**Background**

We rent out small robot arms to laboratories and workshops. Customers run them all day and now and then drive them into a table. For the wrist and the small positioning joints we need a mini harmonic drive gear reducer that sits between our motor and the moving link. Our own workshop swaps these units between rentals.

**Goals**

- Ratio 50:1, with input and output on one line.
- Output torque of 1.6 N m rated, 3.15 N m as a repeated peak and 6.1 N m for a moment, as in a collision.
- Input speed of 3,500 rpm on average and 8,500 rpm at most.
- The link has no bearing of its own: the unit carries it, with 200 N of thrust or side load.
- Backlash of at most 1 arcmin at the output.
- A life of 7,000 hours at rated torque and average speed.
- The unit comes greased, and goes in without any setting of bearings or gears.

**Constraints**

- 3,000 units a year.
- At most 15 mm long over everything that stands out, and at most 70 g.
- The link has a 40 mm register and takes eight M2 bolts on a 36.2 mm circle. Its face can be relieved by up to 2.5 mm between the bolts.
- The motor's housing has a 30 mm register, 1.5 mm deep, and eight M1.6 bolts on a 26.2 mm circle.
- The motor's shaft is 7 mm across. Its hub drives through four M1.6 screws on a 10 mm circle, and its bearings can take the input's end thrust.
- Housing and link cover the two ends. The gap round the rim is open to workshop dust, which must stay out of the grease.

**Design reasoning**

**What the torque and the hours ask for**

A strain wave gear bends its flexible gear twice per input turn. Over the life that is 3,500 x 60 x 7,000 x 2 = 2.9 billion bends, so the flexible gear, the flexspline, must stay below its endurance limit.

Size 8 gives a pitch circle of 20.32 mm. With 100 teeth inside 102, the ratio is 100 / 2 = 50, reversed. A collision puts 6.1 / 0.01016 = 600 N on the teeth.

Backlash of 1 arcmin is only 0.003 mm at that radius, too fine to rely on cutting alone.

**A hat, because the link bolts on far out**

The flexspline can be a cup, with its floor turned inward, or a hat, with its brim turned outward. A cup would bolt up inside its own 19.7 mm bore, on a circle of about 12 mm. Holding 6.1 N m by friction there takes 6.1 / (0.006 x 0.15) = 6.8 kN of clamping, and a further plate to reach the link's bolts.

The hat's brim lies right under the 36.2 mm circle. There 6.1 / (0.0181 x 0.15) = 2.2 kN is enough, or 280 N for each M2 bolt. The hat wins, and the output bearing fits round its barrel.

**A bearing in three millimetres**

Between the holes of the two given bolt circles lie 3.1 mm. Two rows of small balls would fit, but less than 3 mm apart, a poor base against tilting. One row of crossed rollers takes thrust, side load and tilt on a 30.3 mm circle.

Rollers of 1.5 mm need 2.12 mm across their diagonal. Rollers of 2 mm would need 2.83 mm, and leave under 0.3 mm of wall in all. There are 62 rollers, 1.45 mm long, graded by diameter to set the preload.

Under 200 N from the side the worst roller carries about 4 x 200 / (62 x cos 45°) = 18 N. On 0.93 mm of flank that gives some 970 MPa of contact pressure, against about 4,000 MPa allowed at rest.

The rollers have to get in. A plugged hole would put a seam in a flank, so the inner ring is split at the root of its groove instead. The rear half is centred in the same ground bore as the circular spline. Eight M1.6 screws hold it; 200 N of thrust pulls each with 25 N, and a tilt of 5 N m, as from 200 N acting 25 mm off the rollers, pulls the worst with 150 N, against about 250 N of clamping.

**The part that bends**

The barrel is 0.10 mm thick and the diaphragm 0.11 mm, with a 0.8 mm radius at the knee between them. At 6.1 N m the barrel's shear is 6,100 / (2π x 9.9² x 0.1) = 99 MPa. The knee is the critical place: I estimate ±235 MPa there from the wave, against an endurance limit of 450 MPa. Torque and thrust add a mean of 105 MPa rated and 205 MPa at peak, which leaves safety factors of 1.7 and 1.5; a collision brings 600 MPa in all. These estimates are still to be tested.

The diaphragm lies flush with the brim's front face. That shortens the barrel, but keeps the diaphragm 1.39 mm clear of the link.

The steel is 42CrMo4, bought hardened and tempered, so no heat treatment warps the thin wall. A hob larger than about 14 mm across would strike the brim, so ring dies push the teeth through along the axis. The teeth are therefore straight, and their 20.0 mm root circle stands clear of the 19.9 mm barrel, where the dies run out.

**Teeth that meet and clear**

The cam lifts the rim by 0.18 mm. As the barrel cones, this becomes about 0.15 mm at the rear of the teeth and 0.21 mm at the mouth. On the long axis the teeth overlap by 0.25 to 0.31 mm. On the short axis they clear by 0.05 mm at the tightest place.

Cams of equal girth are sorted by lift, and each is matched to its gears. This sets the backlash.

The circular spline, also 42CrMo4, is turned from tempered tube and broached. Its pilots and seat are then ground on an arbor in the teeth. Its 22.4 mm pilot has 0.005 mm of play in the inner ring. A spring pin brings it back to the same one of four positions after service.

**The input side**

The cam is 420 stainless steel, with a 7 mm bore and four M1.6 threads. It carries a bought flexible bearing, 14.2 x 19.7 x 3 mm, with 21 balls. Rated torque needs 1.6 / 50 = 0.032 N m before losses. The motor's shaft centres the cam and takes its thrust, which saves a second input bearing.

**Rings at 3,000 a year**

The bearing rings are 100Cr6, turned from tube and drilled. Their tracks are hardened and ground. At this volume that needs no forming tools, and every bearing surface can be finished by grinding. The outer ring has a relief at its groove's root for the wheel to run out.

**Keeping dust out**

A lip seal closes the gap round the rim. It is moulded onto a steel case pressed into the outer ring, so it cannot roll. One O-ring lies between outer ring and brim, another round the circular spline's pilot. Both are squeezed by about a quarter.

No cables pass through the unit, and it has no electrical parts.

**Putting it together, and opening it again**

1. Set the outer ring round the inner ring and slide in every second roller, then the crossed ones.
2. Screw on the rear half, grease the rollers, then press in two dowels and the seal.
3. Fit the small O-ring and the pin, then the large O-ring.
4. Push the flexspline in from the rear and fix it with four M2 screws.
5. Bond the cam into its bearing, grease the balls and teeth, and slide both in from the front.
6. Slide the circular spline over the oval teeth, and fix it with four M1.6 screws.

For service, those last four screws open the gearing without disturbing the output bearing.

**Verdicts and weak spots**

- Ratio 50:1 on one line: met.
- 1.6, 3.15 and 6.1 N m: the bolted joints are met. At 6.1 N m each motor housing bolt needs 6.1 / (0.0131 x 0.15 x 8) = 390 N, about 310 MPa in an M1.6 thread, against a proof stress of 580 MPa in class 8.8. The flexspline is to be tested.
- 3,500 and 8,500 rpm: to be tested.
- 200 N on the output: met for contact pressure with the load in line with the rollers; the tilt from a side load farther out, and wear, to be tested.
- Backlash of 1 arcmin: to be tested on each matched set.
- 7,000 hours: to be tested, at the knee and in the cam's bearing.
- Greased, with nothing to set: met if the motor's hub ends level with the floor of its housing's register, since the hub places the cam along the axis; the buyer has yet to confirm this.
- 3,000 a year: the processes suit it; output to be tested.
- Length: met, 13.5 mm over the rear screw heads, of 15 mm allowed.
- Mass: met, 61 g of 70 g.
- Link, housing and shaft interfaces: met, with fits of 40, 30 and 7 mm and bolt circles of 36.2, 26.2 and 10 mm. The circular spline stands 2.2 mm out for the 1.5 mm register.
- Dust: to be tested.

I accept these weaknesses:

- Four screw heads stand 2 mm out at the rear, so the link needs reliefs for them.
- The factory screws on the circular spline hold only about 4 x 250 x 0.15 x 0.0131 = 2 N m. Full torque waits for the housing's bolts.
- Until the motor is on, only its snug fit keeps the cam and its bearing in place.
- Gears and cam are a matched set, and can't be exchanged singly.

One hazard stays open: the gear can be driven backward, so a loaded joint needs a brake on the motor. The buyer must be asked whether the motor has one.

design.py (build123d, millimetres) builds the pieces and their assembly, and ends with product, the parts list, where each made piece names the folder of its shop programs. Its other words: bodies: what moves as one, the first standing still; joins: how the copies of a body hold; joints: a tree, each at 0 in the pose drawn; flexible: thin and springy; couples: gears, screws, belts and cables; order: each copy with the way it comes from, and how far; show: about six seconds of the product at work; stands: false if it is held, hung or bolted down; mounted: what a wall, door or bench holds; hosted: borne by the machine named in part_of; bends: pressed aside as the other moves; part_of: the larger machine; carries: the load of its use; yearly: how many are made in a year; spec: the ratings, loads, sizes and flows of such a product; tools: tool points with their payload.

FILE: design.py
"""Flat hat-type strain wave gear unit, size 8, ratio 50, with a crossed roller output bearing.

Each ring is built about z, with z = 0 at the unit's rear face and the input face on top.
"""

from math import asin, cos, degrees, radians, sin, sqrt, tan

from build123d import *


# Ratings: 3,500 rpm at the input on average, 8,500 at most; 6.1 N m for a moment
RATED_TORQUE, PEAK_TORQUE = 1.6, 3.15  # N m
BEARING_LOAD = 200  # N across the output bearing, estimated

# Envelope
BODY_D = 40  # h7 pilot for the load
FRONT_Z = 11.5
FLANGE_T = 1.5
RING_W = 7.8
RING_Z = FLANGE_T + RING_W
EDGE = 0.15
LEAD_IN = 0.3
BOND_GAP = 0.02  # room for retaining compound

SPLINE_ANGLE = 18.5
CAM_ANGLE = 125  # its major axis
CAGE_ANGLE = 6  # the first ball, from the cam's major axis

# ISO metric coarse threads
M1_6, M1_6_PITCH, M1_6_CORE, M1_6_CLEAR, M1_6_SINK = 1.6, 0.35, 1.25, 1.8, 1.9
M2, M2_PITCH, M2_CORE, M2_CLEAR, M2_SINK = 2, 0.4, 1.6, 2.2, 2.2
DRILL_POINT = 118

# Gearing: 100 / (102 - 100) = 50 to 1, reversed, with the circular spline held
FLEX_TEETH = 100
SPLINE_TEETH = FLEX_TEETH + 2
RATIO = FLEX_TEETH / (SPLINE_TEETH - FLEX_TEETH)
PITCH_D = 20.32  # size 8 is 0.8 inch: module 0.2032
SPLINE_PITCH_D = PITCH_D * SPLINE_TEETH / FLEX_TEETH
# Conjugate double arcs with a common tangent: 17 teeth a lobe lie within 0.004 of the flank that they drive
# The barrel cones along the steep flanks where the load is highest, so there they bear across the face within 0.006
# The teeth are therefore straight, without a hobbed lead taper
PRESSURE_ANGLE = 12  # of the tangent
FLEX_TOOTH_T, FLEX_ARC_R = 0.3, 0.4  # thickness on the pitch circle, and the arc from there to the tip
SPLINE_TOOTH_T, SPLINE_ARC_R = 0.336, 0.15
FLEX_TIP_D, FLEX_ROOT_D = 20.7, 20
SPLINE_TIP_D, SPLINE_ROOT_D = 20.5, 21.2
TIP_ROOM = 0.02  # the dies clear the flexspline's turned tips
# Snug in the barrel, the outer race bears at its rear on the lobes and at its front between them, and cones with it
WAVE = 0.18  # the cam's lift: 0.15 at the teeth's rear, 0.21 at the mouth; cams of one girth are sorted by it to set the backlash
FLEX_PHASE = SPLINE_ANGLE - (CAM_ANGLE - SPLINE_ANGLE) / RATIO  # teeth face gaps on the major axis

# Its polished knee bears +-235 MPa from the wave, against an endurance limit of 450 at 99 % survival
# Torque and the wave generator's thrust add a mean of 105 MPa rated and 205 at peak: safety 1.7 and 1.5; 600 in all for a moment
FLEX_BORE = 19.7
FLEX_MOUTH_Z = 11.3
MOUTH_EDGE = 0.08  # with the race's edge it leads the oval in
BARREL_WALL = 0.1
DIAPHRAGM_T = 0.11  # +-0.01; it lies flush with the flange's front face, clear of the load's flange
DIAPHRAGM_D = 32.4
DIAPHRAGM_ROOT_R = 0.5
KNEE_R = 0.8  # between barrel and diaphragm
TOOTH_RUN_OUT = 0.8
# Two ISO 2338 m6 dowels centre and clock the flange; the barrel leans by what is left, so that its teeth follow the cam
DOWELS, DOWEL_ANGLE = 2, -11.25
DOWEL_D, DOWEL_L, DOWEL_EDGE, DOWEL_Z = 2, 6, 0.2, 0.4  # the longest pin of its standard stays under the mounting face
DOWEL_TIGHT, DOWEL_EASY, DOWEL_CORE, DOWEL_SINK = 2, 2.02, 1.85, 2.3  # reamed in the ring and in the flange
DOWEL_DEPTH = DOWEL_Z + DOWEL_L - FLANGE_T
DOWEL_DRILL = DOWEL_DEPTH + 0.6

# Circular spline; its eight open holes take ISO 4762 M1.6 bolts from the motor's housing
SPLINE_D = 30  # h6 pilot for the motor's housing
SPLINE_W = 3
SPLINE_Z = FRONT_Z - SPLINE_W
SPLINE_PCD = 26.2
SPLINE_SINK = 2.3
SPLINE_POCKET_W, SPLINE_POCKET_DEPTH = 3.2, 1.8
SPLINE_PILOT_D, SPLINE_PILOT_H = 22.4, 2.2
PILOT_PLAY = 0.005  # H5/h4, both ground: the teeth stand within 0.008 of the bearing's axis
BARREL_WAY_D = 21.4  # room for the flexing barrel

# Hole patterns: the host's bolts, and between them the screws that keep the unit together
BOLTS = 8
SCREWS = 4
HALF_STEP = 180 / BOLTS

# Outer ring; its eight pockets take the load's ISO 4762 M2 bolts
RING_PCD = 36.2
RING_POCKET_W, RING_POCKET_DEPTH = 3.9, 1.8
RING_SINK = 2.6
RING_THREAD, RING_DRILL = 3.4, 4.6
SEAL_SEAT_D = 31.2  # H8

# Seals, NBR
LARGE_CORD, SMALL_CORD = 0.6, 0.5  # O-rings, +-0.05, squeezed by a quarter
LARGE_RING_D, SMALL_RING_D = 32, 23  # their bores
FACE_GROOVE_D = LARGE_RING_D + 2 * LARGE_CORD
FACE_GROOVE_W, FACE_GROOVE_DEPTH = 1, 0.45  # in the outer ring's rear face, filled to 63 %
FACE_RELIEF = 0.15  # the groove's inner wall stands clear of the diaphragm
GLAND_D, GLAND_DEPTH, GLAND_EDGE = 23.9, 0.38, 0.1  # in the inner ring; the pilot is its inner wall; filled to 69 %
SEAL_Z, SEAL_W = 6.2, 1.6
SEAL_BORE, SEAL_BODY_W, SEAL_LIP = 29.8, 1, 0.3  # the body is vulcanised to a steel case, and can't roll or turn
SEAL_GRIP = 0.15  # the lip bends by this, and by what the case closes in its seat
CASE_PRESS = 0.08  # as for metal-cased seals to ISO 6194
CASE_D, CASE_BORE, CASE_W = SEAL_SEAT_D + CASE_PRESS, 30.6, 1.2
CASE_Z = SEAL_Z + SEAL_BODY_W

# Crossed roller bearing; its preload is set by the grade of the rollers
ROLLERS, ROLLER_D, ROLLER_L, ROLLER_EDGE = 62, 1.5, 1.45, 0.1
TRACK_D, TRACK_Z = 30.3, 4.5
TRACK_GAP = 0.3  # between the rings' lands
TRACK_DEPTH = ROLLER_D / sqrt(2)
FLANK = TRACK_DEPTH - TRACK_GAP / 2  # a right-angled raceway's flank, along the axis and across it
RELIEF_W = 0.5  # grease groove and wheel run-out at the outer raceway's root
INNER_LAND_D, OUTER_LAND_D = TRACK_D - TRACK_GAP, TRACK_D + TRACK_GAP
INNER_ROOT_D, OUTER_ROOT_D = TRACK_D - 2 * TRACK_DEPTH, TRACK_D + 2 * TRACK_DEPTH

# Inner ring, split at the raceway's root: the rollers go in before its rear half, and no flank has a hole or a seam
GLAND_Z = SPLINE_Z - GLAND_DEPTH
NECK_D, NECK_Z = 29.4, 5.9  # the lip seal runs here
LIP_D = NECK_D - 2 * SEAL_GRIP
INNER_THREAD, INNER_DRILL, INNER_SINK = 2.6, 3.3, 1.7
PIN_D, PIN_WALL, PIN_SLIT = 1, 0.2, 0.15  # ISO 8752 spring pin
PIN_CLEAR, PIN_ROOM = 1.2, 0.3
SPLINE_PIN_L, SPLINE_PIN_Z, SPLINE_PIN_ANGLE = 4, 5.8, 45  # clocks the circular spline
SPLINE_PIN_DEPTH = SPLINE_PIN_Z + SPLINE_PIN_L + PIN_ROOM - SPLINE_Z

# Rear half, centred in the same ground bore as the circular spline; a screw clamps with 250 N, and a tilt of 5 N m pulls it with 150
REAR_Z = FLANGE_T + 0.6  # the diaphragm swings 0.06, and yields 0.2 to the momentary thrust
REAR_PILOT_H, REAR_PILOT_EDGE = 1.5, 0.1
REAR_SCREWS, REAR_PCD, REAR_ANGLE = 8, 25.4, HALF_STEP / 2
REAR_HEAD_D, REAR_HEAD_DEPTH = 3, 1  # counterbores
REAR_THREAD, REAR_DRILL = 2.2, 2.8  # in the inner ring

# Wave generator
CAM_D, CAM_W = 14.2, 4
CAM_Z = FRONT_Z - CAM_W
CAM_MAJOR, CAM_MINOR = CAM_D / 2 + WAVE, CAM_D / 2 - WAVE - BOND_GAP  # the race bears on the lobes and is bonded between them
CAM_BORE = 7  # H7, for the motor's shaft
CAM_PCD, CAM_HOLES = 10, 4  # M1.6, through which the motor's hub drives it
CAM_SHOULDER_D = 15.2

# Flexible bearing, bought complete with its balls and crown cage
BALLS, BALL_D, BALL_PCD = 21, 2, 17
RACE_W = 3
RACE_EDGE = 0.15
BALL_Z = FRONT_Z - RACE_W / 2
GROOVE_R, GROOVE_DEPTH = 0.52 * BALL_D, 0.1
CAGE_BORE, CAGE_D, CAGE_TOP_Z = 16, 18.2, 10.9
CAGE_Z = FRONT_Z - RACE_W  # its back lies within the races' width
CAGE_POCKET_D = 2.2  # on the oval each ball runs 0.09 ahead of and behind its pocket
CAGE_THROAT = 1.8  # snaps over the ball, so the cage rides on the balls alone

# Screws
PAN_D, PAN_H, PAN_L = 2.8, 0.8, 3  # JCIS 10-70 No. 0 pan head, type 3
CROSS_SPAN, CROSS_W, CROSS_DEPTH = 1.8, 0.4, 0.8
CAP_D, CAP_H, CAP_L, CAP_KEY, CAP_SOCKET = 3.8, 2, 4, 1.5, 1.1  # ISO 4762 M2
KNURLS, KNURL_W = 36, 0.12


def polar(r, angle):
    return r * cos(radians(angle)), r * sin(radians(angle))


def spaced(count, start=0):
    return [start + 360 * k / count for k in range(count)]


def turned(*corners, fillets=None):
    """Half the section of a turned piece, from corners (diameter, z) or (diameter, z, chamfer); fillets maps corners to radii."""
    with BuildSketch(Plane.XZ) as section:
        with BuildLine():
            Polyline(*[(d / 2, z) for d, z, *_ in corners], close=True)
        make_face()
        for d, z, size in (corner for corner in corners if len(corner) == 3):
            chamfer(section.vertices().sort_by_distance((d / 2, z, 0))[0], size)
        for (d, z), radius in (fillets or {}).items():
            fillet(section.vertices().sort_by_distance((d / 2, z, 0))[0], radius)
    return section.sketch


def outer_track():
    """Corners (diameter, z) of the outer ring's raceway, rear to front."""
    flank = [(OUTER_LAND_D, FLANK), (OUTER_ROOT_D - RELIEF_W, RELIEF_W / 2), (OUTER_ROOT_D, RELIEF_W / 2)]
    return [(d, TRACK_Z - h) for d, h in flank] + [(d, TRACK_Z + h) for d, h in reversed(flank)]


def tooth_form(count, pitch_d, thickness, root_d, tip_d, arc_r, start):
    """Nine points a tooth: foot, pitch point, middle and end of the tip's arc, the same down the other flank, and the root."""
    side = 1 if tip_d > root_d else -1

    def normal(angle):
        return Vector(side * sin(radians(angle)), cos(radians(angle)))

    pitch, across, gap = Vector(pitch_d / 2, thickness / 2), normal(PRESSURE_ANGLE), Vector(polar(1, 180 / count))
    centre, root = pitch - across * arc_r, gap * root_d / 2
    tip_angle = degrees(asin(side * (tip_d / 2 - centre.X) / arc_r))
    root_r = (root - pitch).dot(across) / (1 - side * gap.dot(across))
    flank = [root + (gap * side - across) * root_r, pitch,
             centre + normal((PRESSURE_ANGLE + tip_angle) / 2) * arc_r, centre + normal(tip_angle) * arc_r]
    tooth = [Vector(point.X, -point.Y) for point in flank] + flank[::-1] + [root]
    return [[point.rotate(Axis.Z, angle) for point in tooth] for angle in spaced(count, start)]


def flexspline_teeth():
    return tooth_form(FLEX_TEETH, PITCH_D, FLEX_TOOTH_T, FLEX_ROOT_D, FLEX_TIP_D + 2 * TIP_ROOM, FLEX_ARC_R, FLEX_PHASE)


def circular_spline_teeth():
    return tooth_form(SPLINE_TEETH, SPLINE_PITCH_D, SPLINE_TOOTH_T, SPLINE_ROOT_D, SPLINE_TIP_D, SPLINE_ARC_R, 180 / SPLINE_TEETH)


def tooth_edges(teeth):
    for tooth, following in zip(teeth, teeth[1:] + teeth[:1]):
        points = tooth + following[:1]
        for k in (0, 3, 6):
            yield Edge.make_line(*points[k:k + 2])
            yield Edge.make_three_point_arc(*points[k + 1:k + 4])


def toothed_disc(teeth):
    return Face(Wire(list(tooth_edges(teeth))))


def rim_pockets(z, pcd, count, width):
    """U-shaped pockets round the holes of a bolt circle, open to the rim."""
    with BuildSketch(Plane.XY.offset(z)) as pockets:
        with PolarLocations((pcd + width) / 2, count):
            SlotCenterToCenter(width, width)
    return pockets.sketch


def drill_point(d):
    return d / 2 / tan(radians(DRILL_POINT / 2))


def drilled(d, depth):
    """The room that a twist drill leaves under z = 0."""
    with BuildPart() as hole:
        revolve(turned((0, 0), (0, -depth - drill_point(d)), (d, -depth), (d, 0)), Axis.Z)
    return hole.part


def make_outer_ring():
    core_hole = drilled(M2_CORE, RING_DRILL)
    dowel_core = drilled(DOWEL_CORE, DOWEL_DRILL)
    groove_bore, groove_z = FACE_GROOVE_D - 2 * FACE_GROOVE_W, FLANGE_T + FACE_GROOVE_DEPTH
    with BuildPart() as ring:
        revolve(turned(
            (SEAL_SEAT_D, RING_Z, EDGE), (BODY_D, RING_Z), (BODY_D, FLANGE_T, EDGE),
            (FACE_GROOVE_D, FLANGE_T), (FACE_GROOVE_D, groove_z), (groove_bore, groove_z),
            (groove_bore, FLANGE_T + FACE_RELIEF), (OUTER_LAND_D, FLANGE_T + FACE_RELIEF),
            *outer_track(), (OUTER_LAND_D, SEAL_Z), (SEAL_SEAT_D, SEAL_Z)), Axis.Z)
        extrude(rim_pockets(RING_Z, RING_PCD, BOLTS, RING_POCKET_W), -RING_POCKET_DEPTH, mode=Mode.SUBTRACT)
        chamfer(ring.faces().sort_by(Axis.Z)[-1].outer_wire().edges(), EDGE)
        with Locations((0, 0, RING_Z - RING_POCKET_DEPTH)), PolarLocations(RING_PCD / 2, BOLTS):
            CounterSinkHole(M2_CLEAR / 2, RING_SINK / 2, RING_W, 90)
        with Locations((0, 0, RING_Z)), PolarLocations(RING_PCD / 2, BOLTS, HALF_STEP):
            add(core_hole, mode=Mode.SUBTRACT)
            CounterSinkHole(M2 / 2, M2_SINK / 2, RING_THREAD, 90)
        # Every second one is also tapped from the rear, for the flexspline's screws
        with Locations((0, 0, FLANGE_T)), PolarLocations(RING_PCD / 2, SCREWS, HALF_STEP), Locations(Rot(180, 0, 0)):
            CounterSinkHole(M2 / 2, M2_SINK / 2, RING_THREAD, 90)
        with Locations((0, 0, FLANGE_T)), PolarLocations(RING_PCD / 2, DOWELS, DOWEL_ANGLE), Locations(Rot(180, 0, 0)):
            add(dowel_core, mode=Mode.SUBTRACT)
            CounterSinkHole(DOWEL_TIGHT / 2, DOWEL_SINK / 2, DOWEL_DEPTH, 90)
    return ring.part


def make_inner_ring():
    core_hole, rear_core_hole = drilled(M1_6_CORE, INNER_DRILL), drilled(M1_6_CORE, REAR_DRILL)
    pin_hole = drilled(PIN_D, SPLINE_Z - SPLINE_PIN_Z)
    with BuildPart() as ring:
        revolve(turned(
            (SPLINE_PILOT_D, TRACK_Z, LEAD_IN), (INNER_LAND_D, TRACK_Z, FLANK), (INNER_LAND_D, NECK_Z), (NECK_D, NECK_Z),
            (NECK_D, SPLINE_Z, LEAD_IN), (GLAND_D, SPLINE_Z), (GLAND_D, GLAND_Z), (SPLINE_PILOT_D, GLAND_Z, GLAND_EDGE)), Axis.Z)
        for count, start in ((SCREWS, 0), (BOLTS, HALF_STEP)):
            with Locations((0, 0, SPLINE_Z)), PolarLocations(SPLINE_PCD / 2, count, start):
                add(core_hole, mode=Mode.SUBTRACT)
                CounterSinkHole(M1_6 / 2, INNER_SINK / 2, INNER_THREAD, 90)
        with Locations((0, 0, SPLINE_Z)), PolarLocations(SPLINE_PCD / 2, 1, SPLINE_PIN_ANGLE):
            add(pin_hole, mode=Mode.SUBTRACT)
        with Locations((0, 0, TRACK_Z)), PolarLocations(REAR_PCD / 2, REAR_SCREWS, REAR_ANGLE), Locations(Rot(180, 0, 0)):
            add(rear_core_hole, mode=Mode.SUBTRACT)
            CounterSinkHole(M1_6 / 2, INNER_SINK / 2, REAR_THREAD, 90)
    return ring.part


def make_rear_half():
    pilot, tip = SPLINE_PILOT_D - PILOT_PLAY, TRACK_Z + REAR_PILOT_H
    with BuildPart() as half:
        revolve(turned(
            (BARREL_WAY_D, REAR_Z, LEAD_IN), (INNER_LAND_D, REAR_Z, LEAD_IN), (INNER_LAND_D, TRACK_Z, FLANK),
            (pilot, TRACK_Z), (pilot, tip, REAR_PILOT_EDGE), (BARREL_WAY_D, tip)), Axis.Z)
        with Locations((0, 0, REAR_Z)), PolarLocations(REAR_PCD / 2, REAR_SCREWS, REAR_ANGLE), Locations(Rot(180, 0, 0)):
            CounterBoreHole(M1_6_CLEAR / 2, REAR_HEAD_D / 2, REAR_HEAD_DEPTH)
    return half.part


def make_circular_spline():
    foot = SPLINE_Z - SPLINE_PILOT_H
    pilot = SPLINE_PILOT_D - PILOT_PLAY
    pin_hole = drilled(PIN_CLEAR, SPLINE_PIN_DEPTH)
    with BuildPart() as spline:
        revolve(turned(
            (BARREL_WAY_D, foot), (pilot, foot, LEAD_IN), (pilot, SPLINE_Z), (SPLINE_D, SPLINE_Z, EDGE),
            (SPLINE_D, FRONT_Z), (PITCH_D, FRONT_Z), (PITCH_D, SPLINE_Z + LEAD_IN), (BARREL_WAY_D, SPLINE_Z)), Axis.Z)
        extrude(rim_pockets(FRONT_Z, SPLINE_PCD, SCREWS, SPLINE_POCKET_W), -SPLINE_POCKET_DEPTH, mode=Mode.SUBTRACT)
        chamfer(spline.faces().sort_by(Axis.Z)[-1].outer_wire().edges(), LEAD_IN)
        with Locations((0, 0, FRONT_Z)):
            with PolarLocations(SPLINE_PCD / 2, SCREWS):
                Hole(M1_6_CLEAR / 2)
            with PolarLocations(SPLINE_PCD / 2, BOLTS, HALF_STEP):
                CounterSinkHole(M1_6_CLEAR / 2, SPLINE_SINK / 2, counter_sink_angle=90)
        with Locations((0, 0, SPLINE_Z)), PolarLocations(SPLINE_PCD / 2, 1, SPLINE_PIN_ANGLE), Locations(Rot(180, 0, 0)):
            add(pin_hole, mode=Mode.SUBTRACT)
        extrude(toothed_disc(circular_spline_teeth()), FRONT_Z, mode=Mode.SUBTRACT)
    return spline.part


def make_flexspline():
    # Round, as it is cut; in use the wave generator springs its rim oval by WAVE
    barrel = FLEX_BORE + 2 * BARREL_WALL
    back = FLANGE_T - DIAPHRAGM_T
    with BuildPart() as hat:
        revolve(turned(
            (DIAPHRAGM_D, 0, EDGE), (BODY_D, 0, EDGE), (BODY_D, FLANGE_T, EDGE), (barrel, FLANGE_T),
            (barrel, SPLINE_Z - TOOTH_RUN_OUT), (FLEX_TIP_D, SPLINE_Z), (FLEX_TIP_D, FLEX_MOUTH_Z),
            (FLEX_BORE, FLEX_MOUTH_Z, MOUTH_EDGE), (FLEX_BORE, back), (DIAPHRAGM_D, back),
            fillets={(barrel, FLANGE_T): KNEE_R, (FLEX_BORE, back): KNEE_R + BARREL_WALL,
                     (DIAPHRAGM_D, back): DIAPHRAGM_ROOT_R}), Axis.Z)
        for count, start in ((BOLTS, 0), (SCREWS, HALF_STEP)):
            with PolarLocations(RING_PCD / 2, count, start):
                Hole(M2_CLEAR / 2)
        with Locations((0, 0, FLANGE_T)), PolarLocations(RING_PCD / 2, DOWELS, DOWEL_ANGLE):
            CounterSinkHole(DOWEL_EASY / 2, DOWEL_SINK / 2, FLANGE_T, 90)
        with BuildSketch(Plane.XY.offset(SPLINE_Z - TOOTH_RUN_OUT)):
            Circle(BARREL_WAY_D / 2)
            add(toothed_disc(flexspline_teeth()), mode=Mode.SUBTRACT)
        extrude(amount=SPLINE_W + TOOTH_RUN_OUT, mode=Mode.SUBTRACT)
    return hat.part


def make_cam():
    seat = FRONT_Z - RACE_W
    with BuildPart() as cam:
        revolve(turned((0, CAM_Z), (CAM_SHOULDER_D, CAM_Z, EDGE), (CAM_SHOULDER_D, seat), (0, seat)), Axis.Z)
        with BuildSketch(Plane.XY.offset(seat)):
            Ellipse(CAM_MAJOR, CAM_MINOR)
        extrude(amount=RACE_W)
        chamfer(cam.faces().sort_by(Axis.Z)[-1].edges(), EDGE)
        Hole(CAM_BORE / 2)
        chamfer(cam.edges().filter_by(GeomType.CIRCLE).sort_by(SortBy.RADIUS)[:2], EDGE)
        with Locations((0, 0, FRONT_Z)), PolarLocations(CAM_PCD / 2, CAM_HOLES):
            CounterSinkHole(M1_6 / 2, M1_6_SINK / 2, counter_sink_angle=90)
    return cam.part


def make_cage():
    with BuildPart() as cage:
        revolve(turned((CAGE_BORE, CAGE_Z), (CAGE_D, CAGE_Z), (CAGE_D, CAGE_TOP_Z), (CAGE_BORE, CAGE_TOP_Z)), Axis.Z)
        with BuildSketch(*[Plane.YZ.rotated((0, 0, a)).offset(BALL_PCD / 2) for a in spaced(BALLS)]), Locations((0, BALL_Z)):
            Circle(CAGE_POCKET_D / 2)
            Rectangle(CAGE_THROAT, BALL_D, align=(Align.CENTER, Align.MIN))
        extrude(amount=BALL_D / 2, both=True, mode=Mode.SUBTRACT)
    return cage.part


def race_section(seat_d, side, lift=0):
    """Section of a flexible race; side 1 is the outer race, -1 the inner."""
    seat = seat_d + 2 * lift
    floor = BALL_PCD + side * BALL_D + 2 * lift
    land = floor - side * 2 * GROOVE_DEPTH
    with BuildSketch(Plane.XZ) as section:
        with Locations(((seat + land) / 4, BALL_Z)):
            Rectangle(abs(seat - land) / 2, RACE_W)
        chamfer(section.vertices().sort_by_distance((seat / 2, BALL_Z, 0))[:2], RACE_EDGE)
        with Locations((floor / 2 - side * GROOVE_R, BALL_Z)):
            Circle(GROOVE_R, mode=Mode.SUBTRACT)
    return section.sketch


def make_inner_race():
    """Oval, as it sits on the cam."""
    with BuildPart() as race:
        with BuildLine(Plane.XY.offset(BALL_Z)) as oval:
            add(Edge.make_ellipse(CAM_D / 2 + WAVE, CAM_D / 2 - WAVE))
        sweep(race_section(CAM_D, -1, WAVE), oval.line, is_frenet=True)
    return race.part


def make_outer_race():
    # A snug fit in the flexspline, and round like it: the balls stand into it as far as they spring it out
    with BuildPart() as race:
        revolve(race_section(FLEX_BORE, 1), Axis.Z)
    return race.part


def make_ball():
    with BuildPart() as ball:
        Sphere(BALL_D / 2)
    return ball.part


def make_roller():
    with BuildPart() as roller:
        Cylinder(ROLLER_D / 2, ROLLER_L)
        chamfer(roller.edges().filter_by(GeomType.CIRCLE), ROLLER_EDGE)
    return roller.part


def make_seal_case():
    with BuildPart() as case:
        revolve(turned(
            (CASE_BORE, 0), (CASE_D - 2 * EDGE, 0), (CASE_D, LEAD_IN), (CASE_D, CASE_W), (CASE_BORE, CASE_W)), Axis.Z)
    return case.part


def make_lip_seal():
    """As moulded, so its body and lip stand into the rings that they press on; the lip trails as it is pushed in."""
    with BuildPart() as seal:
        revolve(turned(
            (SEAL_BORE, 0), (CASE_D, 0, EDGE), (CASE_D, SEAL_BODY_W + LEAD_IN), (CASE_D - 2 * EDGE, SEAL_BODY_W),
            (CASE_BORE, SEAL_BODY_W), (CASE_BORE, SEAL_BODY_W + EDGE),
            (LIP_D + 2 * SEAL_LIP, SEAL_W), (LIP_D, SEAL_W), (SEAL_BORE, SEAL_BODY_W)), Axis.Z)
    return seal.part


def make_o_ring(bore, cord):
    with BuildPart() as ring:
        Torus((bore + cord) / 2, cord / 2)
    return ring.part


def make_dowel():
    with BuildPart() as dowel:
        revolve(turned((0, 0), (DOWEL_D, 0, DOWEL_EDGE), (DOWEL_D, DOWEL_L, DOWEL_EDGE), (0, DOWEL_L)), Axis.Z)
    return dowel.part


def make_spring_pin(length):
    bore = PIN_D - 2 * PIN_WALL
    with BuildPart() as pin:
        revolve(turned((bore, 0), (PIN_D, 0, PIN_WALL / 2), (PIN_D, length, PIN_WALL / 2), (bore, length)), Axis.Z)
        Box(PIN_SLIT, PIN_D, length, align=(Align.CENTER, Align.MIN, Align.MIN), mode=Mode.SUBTRACT)
    return pin.part


def make_cross_head_screw():
    with BuildPart() as screw:
        revolve(turned((0, -PAN_L), (M1_6, -PAN_L, EDGE), (M1_6, 0), (PAN_D, 0), (PAN_D, PAN_H), (0, PAN_H),
                       fillets={(PAN_D, PAN_H): 0.6 * PAN_H}), Axis.Z)
        for plane in (Plane.XZ, Plane.YZ):
            with BuildSketch(plane), Locations((0, PAN_H - CROSS_DEPTH / 2)):
                Trapezoid(CROSS_SPAN, CROSS_DEPTH, 55, rotation=180)
            extrude(amount=CROSS_W / 2, both=True, mode=Mode.SUBTRACT)
        with BuildSketch(Plane.XY.offset(PAN_H)):
            Rectangle(2 * CROSS_W, 2 * CROSS_W, rotation=45)
        extrude(amount=-CROSS_DEPTH, taper=15, mode=Mode.SUBTRACT)
    return screw.part


def make_socket_screw():
    with BuildPart() as screw:
        revolve(turned((0, -CAP_L), (M2, -CAP_L, EDGE), (M2, 0), (CAP_D, 0), (CAP_D, CAP_H, LEAD_IN), (0, CAP_H)), Axis.Z)
        with BuildSketch(Plane.XY.offset(CAP_H)):
            RegularPolygon(CAP_KEY / 2, 6, major_radius=False)
        extrude(amount=-CAP_SOCKET, mode=Mode.SUBTRACT)
        with BuildSketch(Plane.XY.offset(LEAD_IN)), PolarLocations(CAP_D / 2, KNURLS):
            Rectangle(KNURL_W, KNURL_W, rotation=45)
        extrude(amount=CAP_H, mode=Mode.SUBTRACT)
    return screw.part


# The axis lies level, with the input face toward -y; in use the circular spline is bolted to the motor's housing
CENTRE = [0, 0, BODY_D / 2]
FRONT, REAR = [0, -1, 0], [0, 1, 0]
ON_RING = Location(CENTRE, (90, 0, 0))
ON_SPLINE = ON_RING * Rot(0, 0, SPLINE_ANGLE)
ON_CAM = ON_RING * Rot(0, 0, CAM_ANGLE)


def at(d, angle, z):
    return Rot(0, 0, angle) * Pos(d / 2, 0, z)


def copies(name, count):
    return [f"{name}-{k + 1}" for k in range(count)]


if __name__ == "__main__":
    ball, roller, dowel = make_ball(), make_roller(), make_dowel()
    cross_head_screw, socket_screw = make_cross_head_screw(), make_socket_screw()
    assembly = Compound(children=[
        ON_SPLINE * make_circular_spline(),  # Circular spline-1
        ON_SPLINE * make_inner_ring(),  # Inner ring-1
        ON_SPLINE * Pos(0, 0, GLAND_Z + GLAND_DEPTH / 2) * make_o_ring(SMALL_RING_D, SMALL_CORD),  # Small O-ring-1
        ON_SPLINE * at(SPLINE_PCD, SPLINE_PIN_ANGLE, SPLINE_PIN_Z) * make_spring_pin(SPLINE_PIN_L),  # Spline pin-1
        *[ON_SPLINE * at(SPLINE_PCD, a, FRONT_Z - SPLINE_POCKET_DEPTH) * cross_head_screw for a in spaced(SCREWS)],  # Cross-head screw
        ON_SPLINE * make_rear_half(),  # Rear half-1
        *[ON_SPLINE * at(REAR_PCD, a, REAR_Z + REAR_HEAD_DEPTH) * Rot(180, 0, 0) * cross_head_screw for a in spaced(REAR_SCREWS, REAR_ANGLE)],  # Rear screw
        *[ON_RING * at(TRACK_D, a, TRACK_Z) * Rot(0, 45 * (-1) ** k, 0) * roller for k, a in enumerate(spaced(ROLLERS))],  # Roller
        ON_RING * make_outer_ring(),  # Outer ring-1
        *[ON_RING * at(RING_PCD, a, DOWEL_Z) * dowel for a in spaced(DOWELS, DOWEL_ANGLE)],  # Dowel
        ON_RING * Pos(0, 0, CASE_Z) * make_seal_case(),  # Seal case-1
        ON_RING * Pos(0, 0, SEAL_Z) * make_lip_seal(),  # Lip seal-1
        ON_RING * Pos(0, 0, FLANGE_T + FACE_GROOVE_DEPTH / 2) * make_o_ring(LARGE_RING_D, LARGE_CORD),  # Large O-ring-1
        ON_RING * make_flexspline(),  # Flexspline-1
        *[ON_RING * at(RING_PCD, a, 0) * Rot(180, 0, 0) * socket_screw for a in spaced(SCREWS, HALF_STEP)],  # Socket screw
        ON_RING * make_outer_race(),  # Outer race-1
        ON_CAM * make_cam(),  # Cam-1
        ON_CAM * make_inner_race(),  # Inner race-1
        *[ON_CAM * at(BALL_PCD + 2 * WAVE * cos(radians(2 * a)), a, BALL_Z) * ball for a in spaced(BALLS, CAGE_ANGLE)],  # Ball
        ON_CAM * Rot(0, 0, CAGE_ANGLE) * make_cage(),  # Cage-1
    ])

BRIGHT = "#e4e4e4 steel"
FLEXIBLE_BEARING = f"flexible ball bearing {CAM_D} x {FLEX_BORE} x {RACE_W}"
PAN_SCREW = {"bought": f"pan head screw JCIS 10-70 M{M1_6} x {PAN_L}, cross recess PH0", "material": "steel", "finish": "chrome", "grams": 0.08,
             "threads": [{"male": True, "d": M1_6, "pitch": M1_6_PITCH, "from": [0, 0, 0], "to": [0, 0, -PAN_L]}]}
# Each roller slides in along the inner ring's flank; those that stand on it with their ends go first
ROLLER_STEPS = [{"put": [name], "path": [[x, ROLLER_D, z], [0, 2 * TRACK_Z, 0]]}
                for name, (x, z) in zip(copies("Roller", ROLLERS), [polar(-ROLLER_D, a) for a in spaced(ROLLERS)])]

# The unit is sold without motor, brake or encoder, so it has no drives, boards or cables
product = {
    "name": "Mini strain wave gear reducer, size 8, ratio 50",
    "yearly": 3000,
    "pieces": {
        "Circular spline": {"folder": "circular_spline", "material": "alloy steel 42CrMo4", "finish": BRIGHT},
        "Flexspline": {"folder": "flexspline", "material": "alloy steel 42CrMo4", "finish": BRIGHT, "flexible": True},
        "Cam": {"folder": "cam", "material": "stainless steel 420", "finish": "#f2f2f2 stainless steel"},
        "Outer ring": {"folder": "outer_ring", "material": "bearing steel 100Cr6", "finish": "blackened steel"},
        "Inner ring": {"folder": "inner_ring", "material": "bearing steel 100Cr6", "finish": BRIGHT},
        "Rear half": {"folder": "rear_half", "material": "bearing steel 100Cr6", "finish": BRIGHT},
        "Seal case": {"folder": "seal_case", "material": "mild steel S235", "finish": "blackened steel"},
        "Lip seal": {"folder": "lip_seal", "material": "rubber NBR", "finish": "black rubber"},
        "Outer race": {"bought": FLEXIBLE_BEARING, "material": "bearing steel 100Cr6", "finish": BRIGHT, "grams": 0.6, "flexible": True},
        "Inner race": {"bought": FLEXIBLE_BEARING, "material": "bearing steel 100Cr6", "finish": BRIGHT, "grams": 0.5},
        "Ball": {"bought": FLEXIBLE_BEARING, "material": "bearing steel 100Cr6", "finish": "chrome", "grams": 0.033},
        "Cage": {"bought": FLEXIBLE_BEARING, "material": "PA6", "finish": "white plastic", "grams": 0.06},
        "Roller": {"bought": f"bearing roller {ROLLER_D} x {ROLLER_L}", "material": "bearing steel 100Cr6", "finish": BRIGHT, "grams": 0.02},
        "Small O-ring": {"bought": f"ORING {SMALL_RING_D}x{SMALL_CORD}", "material": "rubber NBR"},
        "Large O-ring": {"bought": f"ORING {LARGE_RING_D}x{LARGE_CORD}", "material": "rubber NBR"},
        "Dowel": {"bought": f"ISO2338 {DOWEL_D}x{DOWEL_L}"},
        "Spline pin": {"bought": f"spring pin ISO 8752 {PIN_D} x {SPLINE_PIN_L}", "material": "spring steel", "finish": "blackened steel", "grams": 0.015},
        "Cross-head screw": PAN_SCREW,
        "Rear screw": PAN_SCREW,
        "Socket screw": {"bought": f"ISO4762 M{M2}x{CAP_L}", "finish": "blackened steel"},
    },
    "bodies": {
        "fixed side": ["Circular spline-1", "Inner ring-1", "Rear half-1"],
        "output": ["Outer ring-1", *copies("Dowel", DOWELS), "Seal case-1", "Lip seal-1", "Large O-ring-1",
                   "Flexspline-1", "Outer race-1", *copies("Socket screw", SCREWS)],
        "wave generator": ["Cam-1", "Inner race-1", "Cage-1", *copies("Ball", BALLS)],
    },
    # Glue is anaerobic locking compound
    "joins": [
        ["Inner race-1", "Cam-1", "glue"],
        ["Lip seal-1", "Seal case-1", "overmould"],
        ["Seal case-1", "Outer ring-1", "press"],
        *[[name, "Outer ring-1", "press"] for name in copies("Dowel", DOWELS)],
        # The spring pin is 1.2 across when free, and is drawn as it sits
        ["Spline pin-1", "Inner ring-1", "press"],
    ],
    "joints": [
        {"name": "output", "type": "hinge", "on": "fixed side", "moves": "output", "at": [0, -TRACK_Z, BODY_D / 2], "axis": FRONT},
        # The motor's shaft centres the cam and takes its thrust
        {"name": "input", "type": "hinge", "on": "fixed side", "moves": "wave generator", "at": [0, -BALL_Z, BODY_D / 2], "axis": FRONT, "hosted": True},
    ],
    # The cam doesn't touch the flexspline: through its bearing it presses those teeth into the circular spline's
    "couples": [{"follows": "output", "drive": "input", "ratio": -1 / RATIO, "between": ["Flexspline-1", "Cam-1"]}],
    "bends": [["Outer race-1", name] for name in copies("Ball", BALLS)] + [["Flexspline-1", "Circular spline-1"]],
    "order": [
        {"put": ["Inner ring-1"]},
        {"put": ["Outer ring-1"], "from": REAR, "travel": 15},
        *ROLLER_STEPS[1::2], *ROLLER_STEPS[::2],
        {"put": ["Rear half-1"], "from": REAR, "travel": 10},
        {"put": copies("Rear screw", REAR_SCREWS), "from": REAR, "travel": 10},
        {"put": copies("Dowel", DOWELS), "from": REAR, "travel": 10},
        {"group": "seal", "steps": [{"put": ["Seal case-1"]}, {"put": ["Lip seal-1"], "from": REAR, "travel": 5}]},
        {"put": ["@seal"], "from": FRONT, "travel": 10},
        {"put": ["Small O-ring-1", "Spline pin-1"], "from": FRONT, "travel": 10},
        {"put": ["Large O-ring-1"], "from": REAR, "travel": 10},
        {"put": ["Flexspline-1"], "from": REAR, "travel": 15},
        {"put": copies("Socket screw", SCREWS), "from": REAR, "travel": 10},
        {"group": "wave generator", "steps": [
            {"put": ["Inner race-1", "Outer race-1", "Cage-1", *copies("Ball", BALLS)]},
            {"put": ["Cam-1"], "from": REAR, "travel": 10}]},
        {"put": ["@wave generator"], "from": FRONT, "travel": 10},
        # The teeth slide together only once the flexspline is oval
        {"put": ["Circular spline-1"], "from": FRONT, "travel": 10},
        {"put": copies("Cross-head screw", SCREWS), "from": FRONT, "travel": 10},
    ],
    "show": [
        {"move": {"input": 180}, "seconds": 1, "steady": True},
        {"move": {"input": 60 * RATIO}, "seconds": 5.5, "steady": True},
    ],
    "tools": [{"on": "Flexspline-1", "at": CENTRE, "payload_kg": 1.6}],
    "carries": [{"on": ["Outer ring-1"], "newtons": BEARING_LOAD}],
    "stands": False,
    "mounted": ["Circular spline-1"],
    "part_of": "robot joint",
    "spec": {
        "size": [BODY_D, FRONT_Z + CAP_H, BODY_D],
        "grams": 61,
        "mates": [["Outer ring-1", f"PCD {RING_PCD}"], ["Circular spline-1", f"PCD {SPLINE_PCD}"], ["Cam-1", f"PCD {CAM_PCD}"]],
        "loads": [{"joint": "output", "newton_metres": PEAK_TORQUE}],
        "work": [{"drive": "input", "by": "motor", "out": "output", "travel": 360 / RATIO, "newtons": 1000 * RATED_TORQUE}],
    },
}
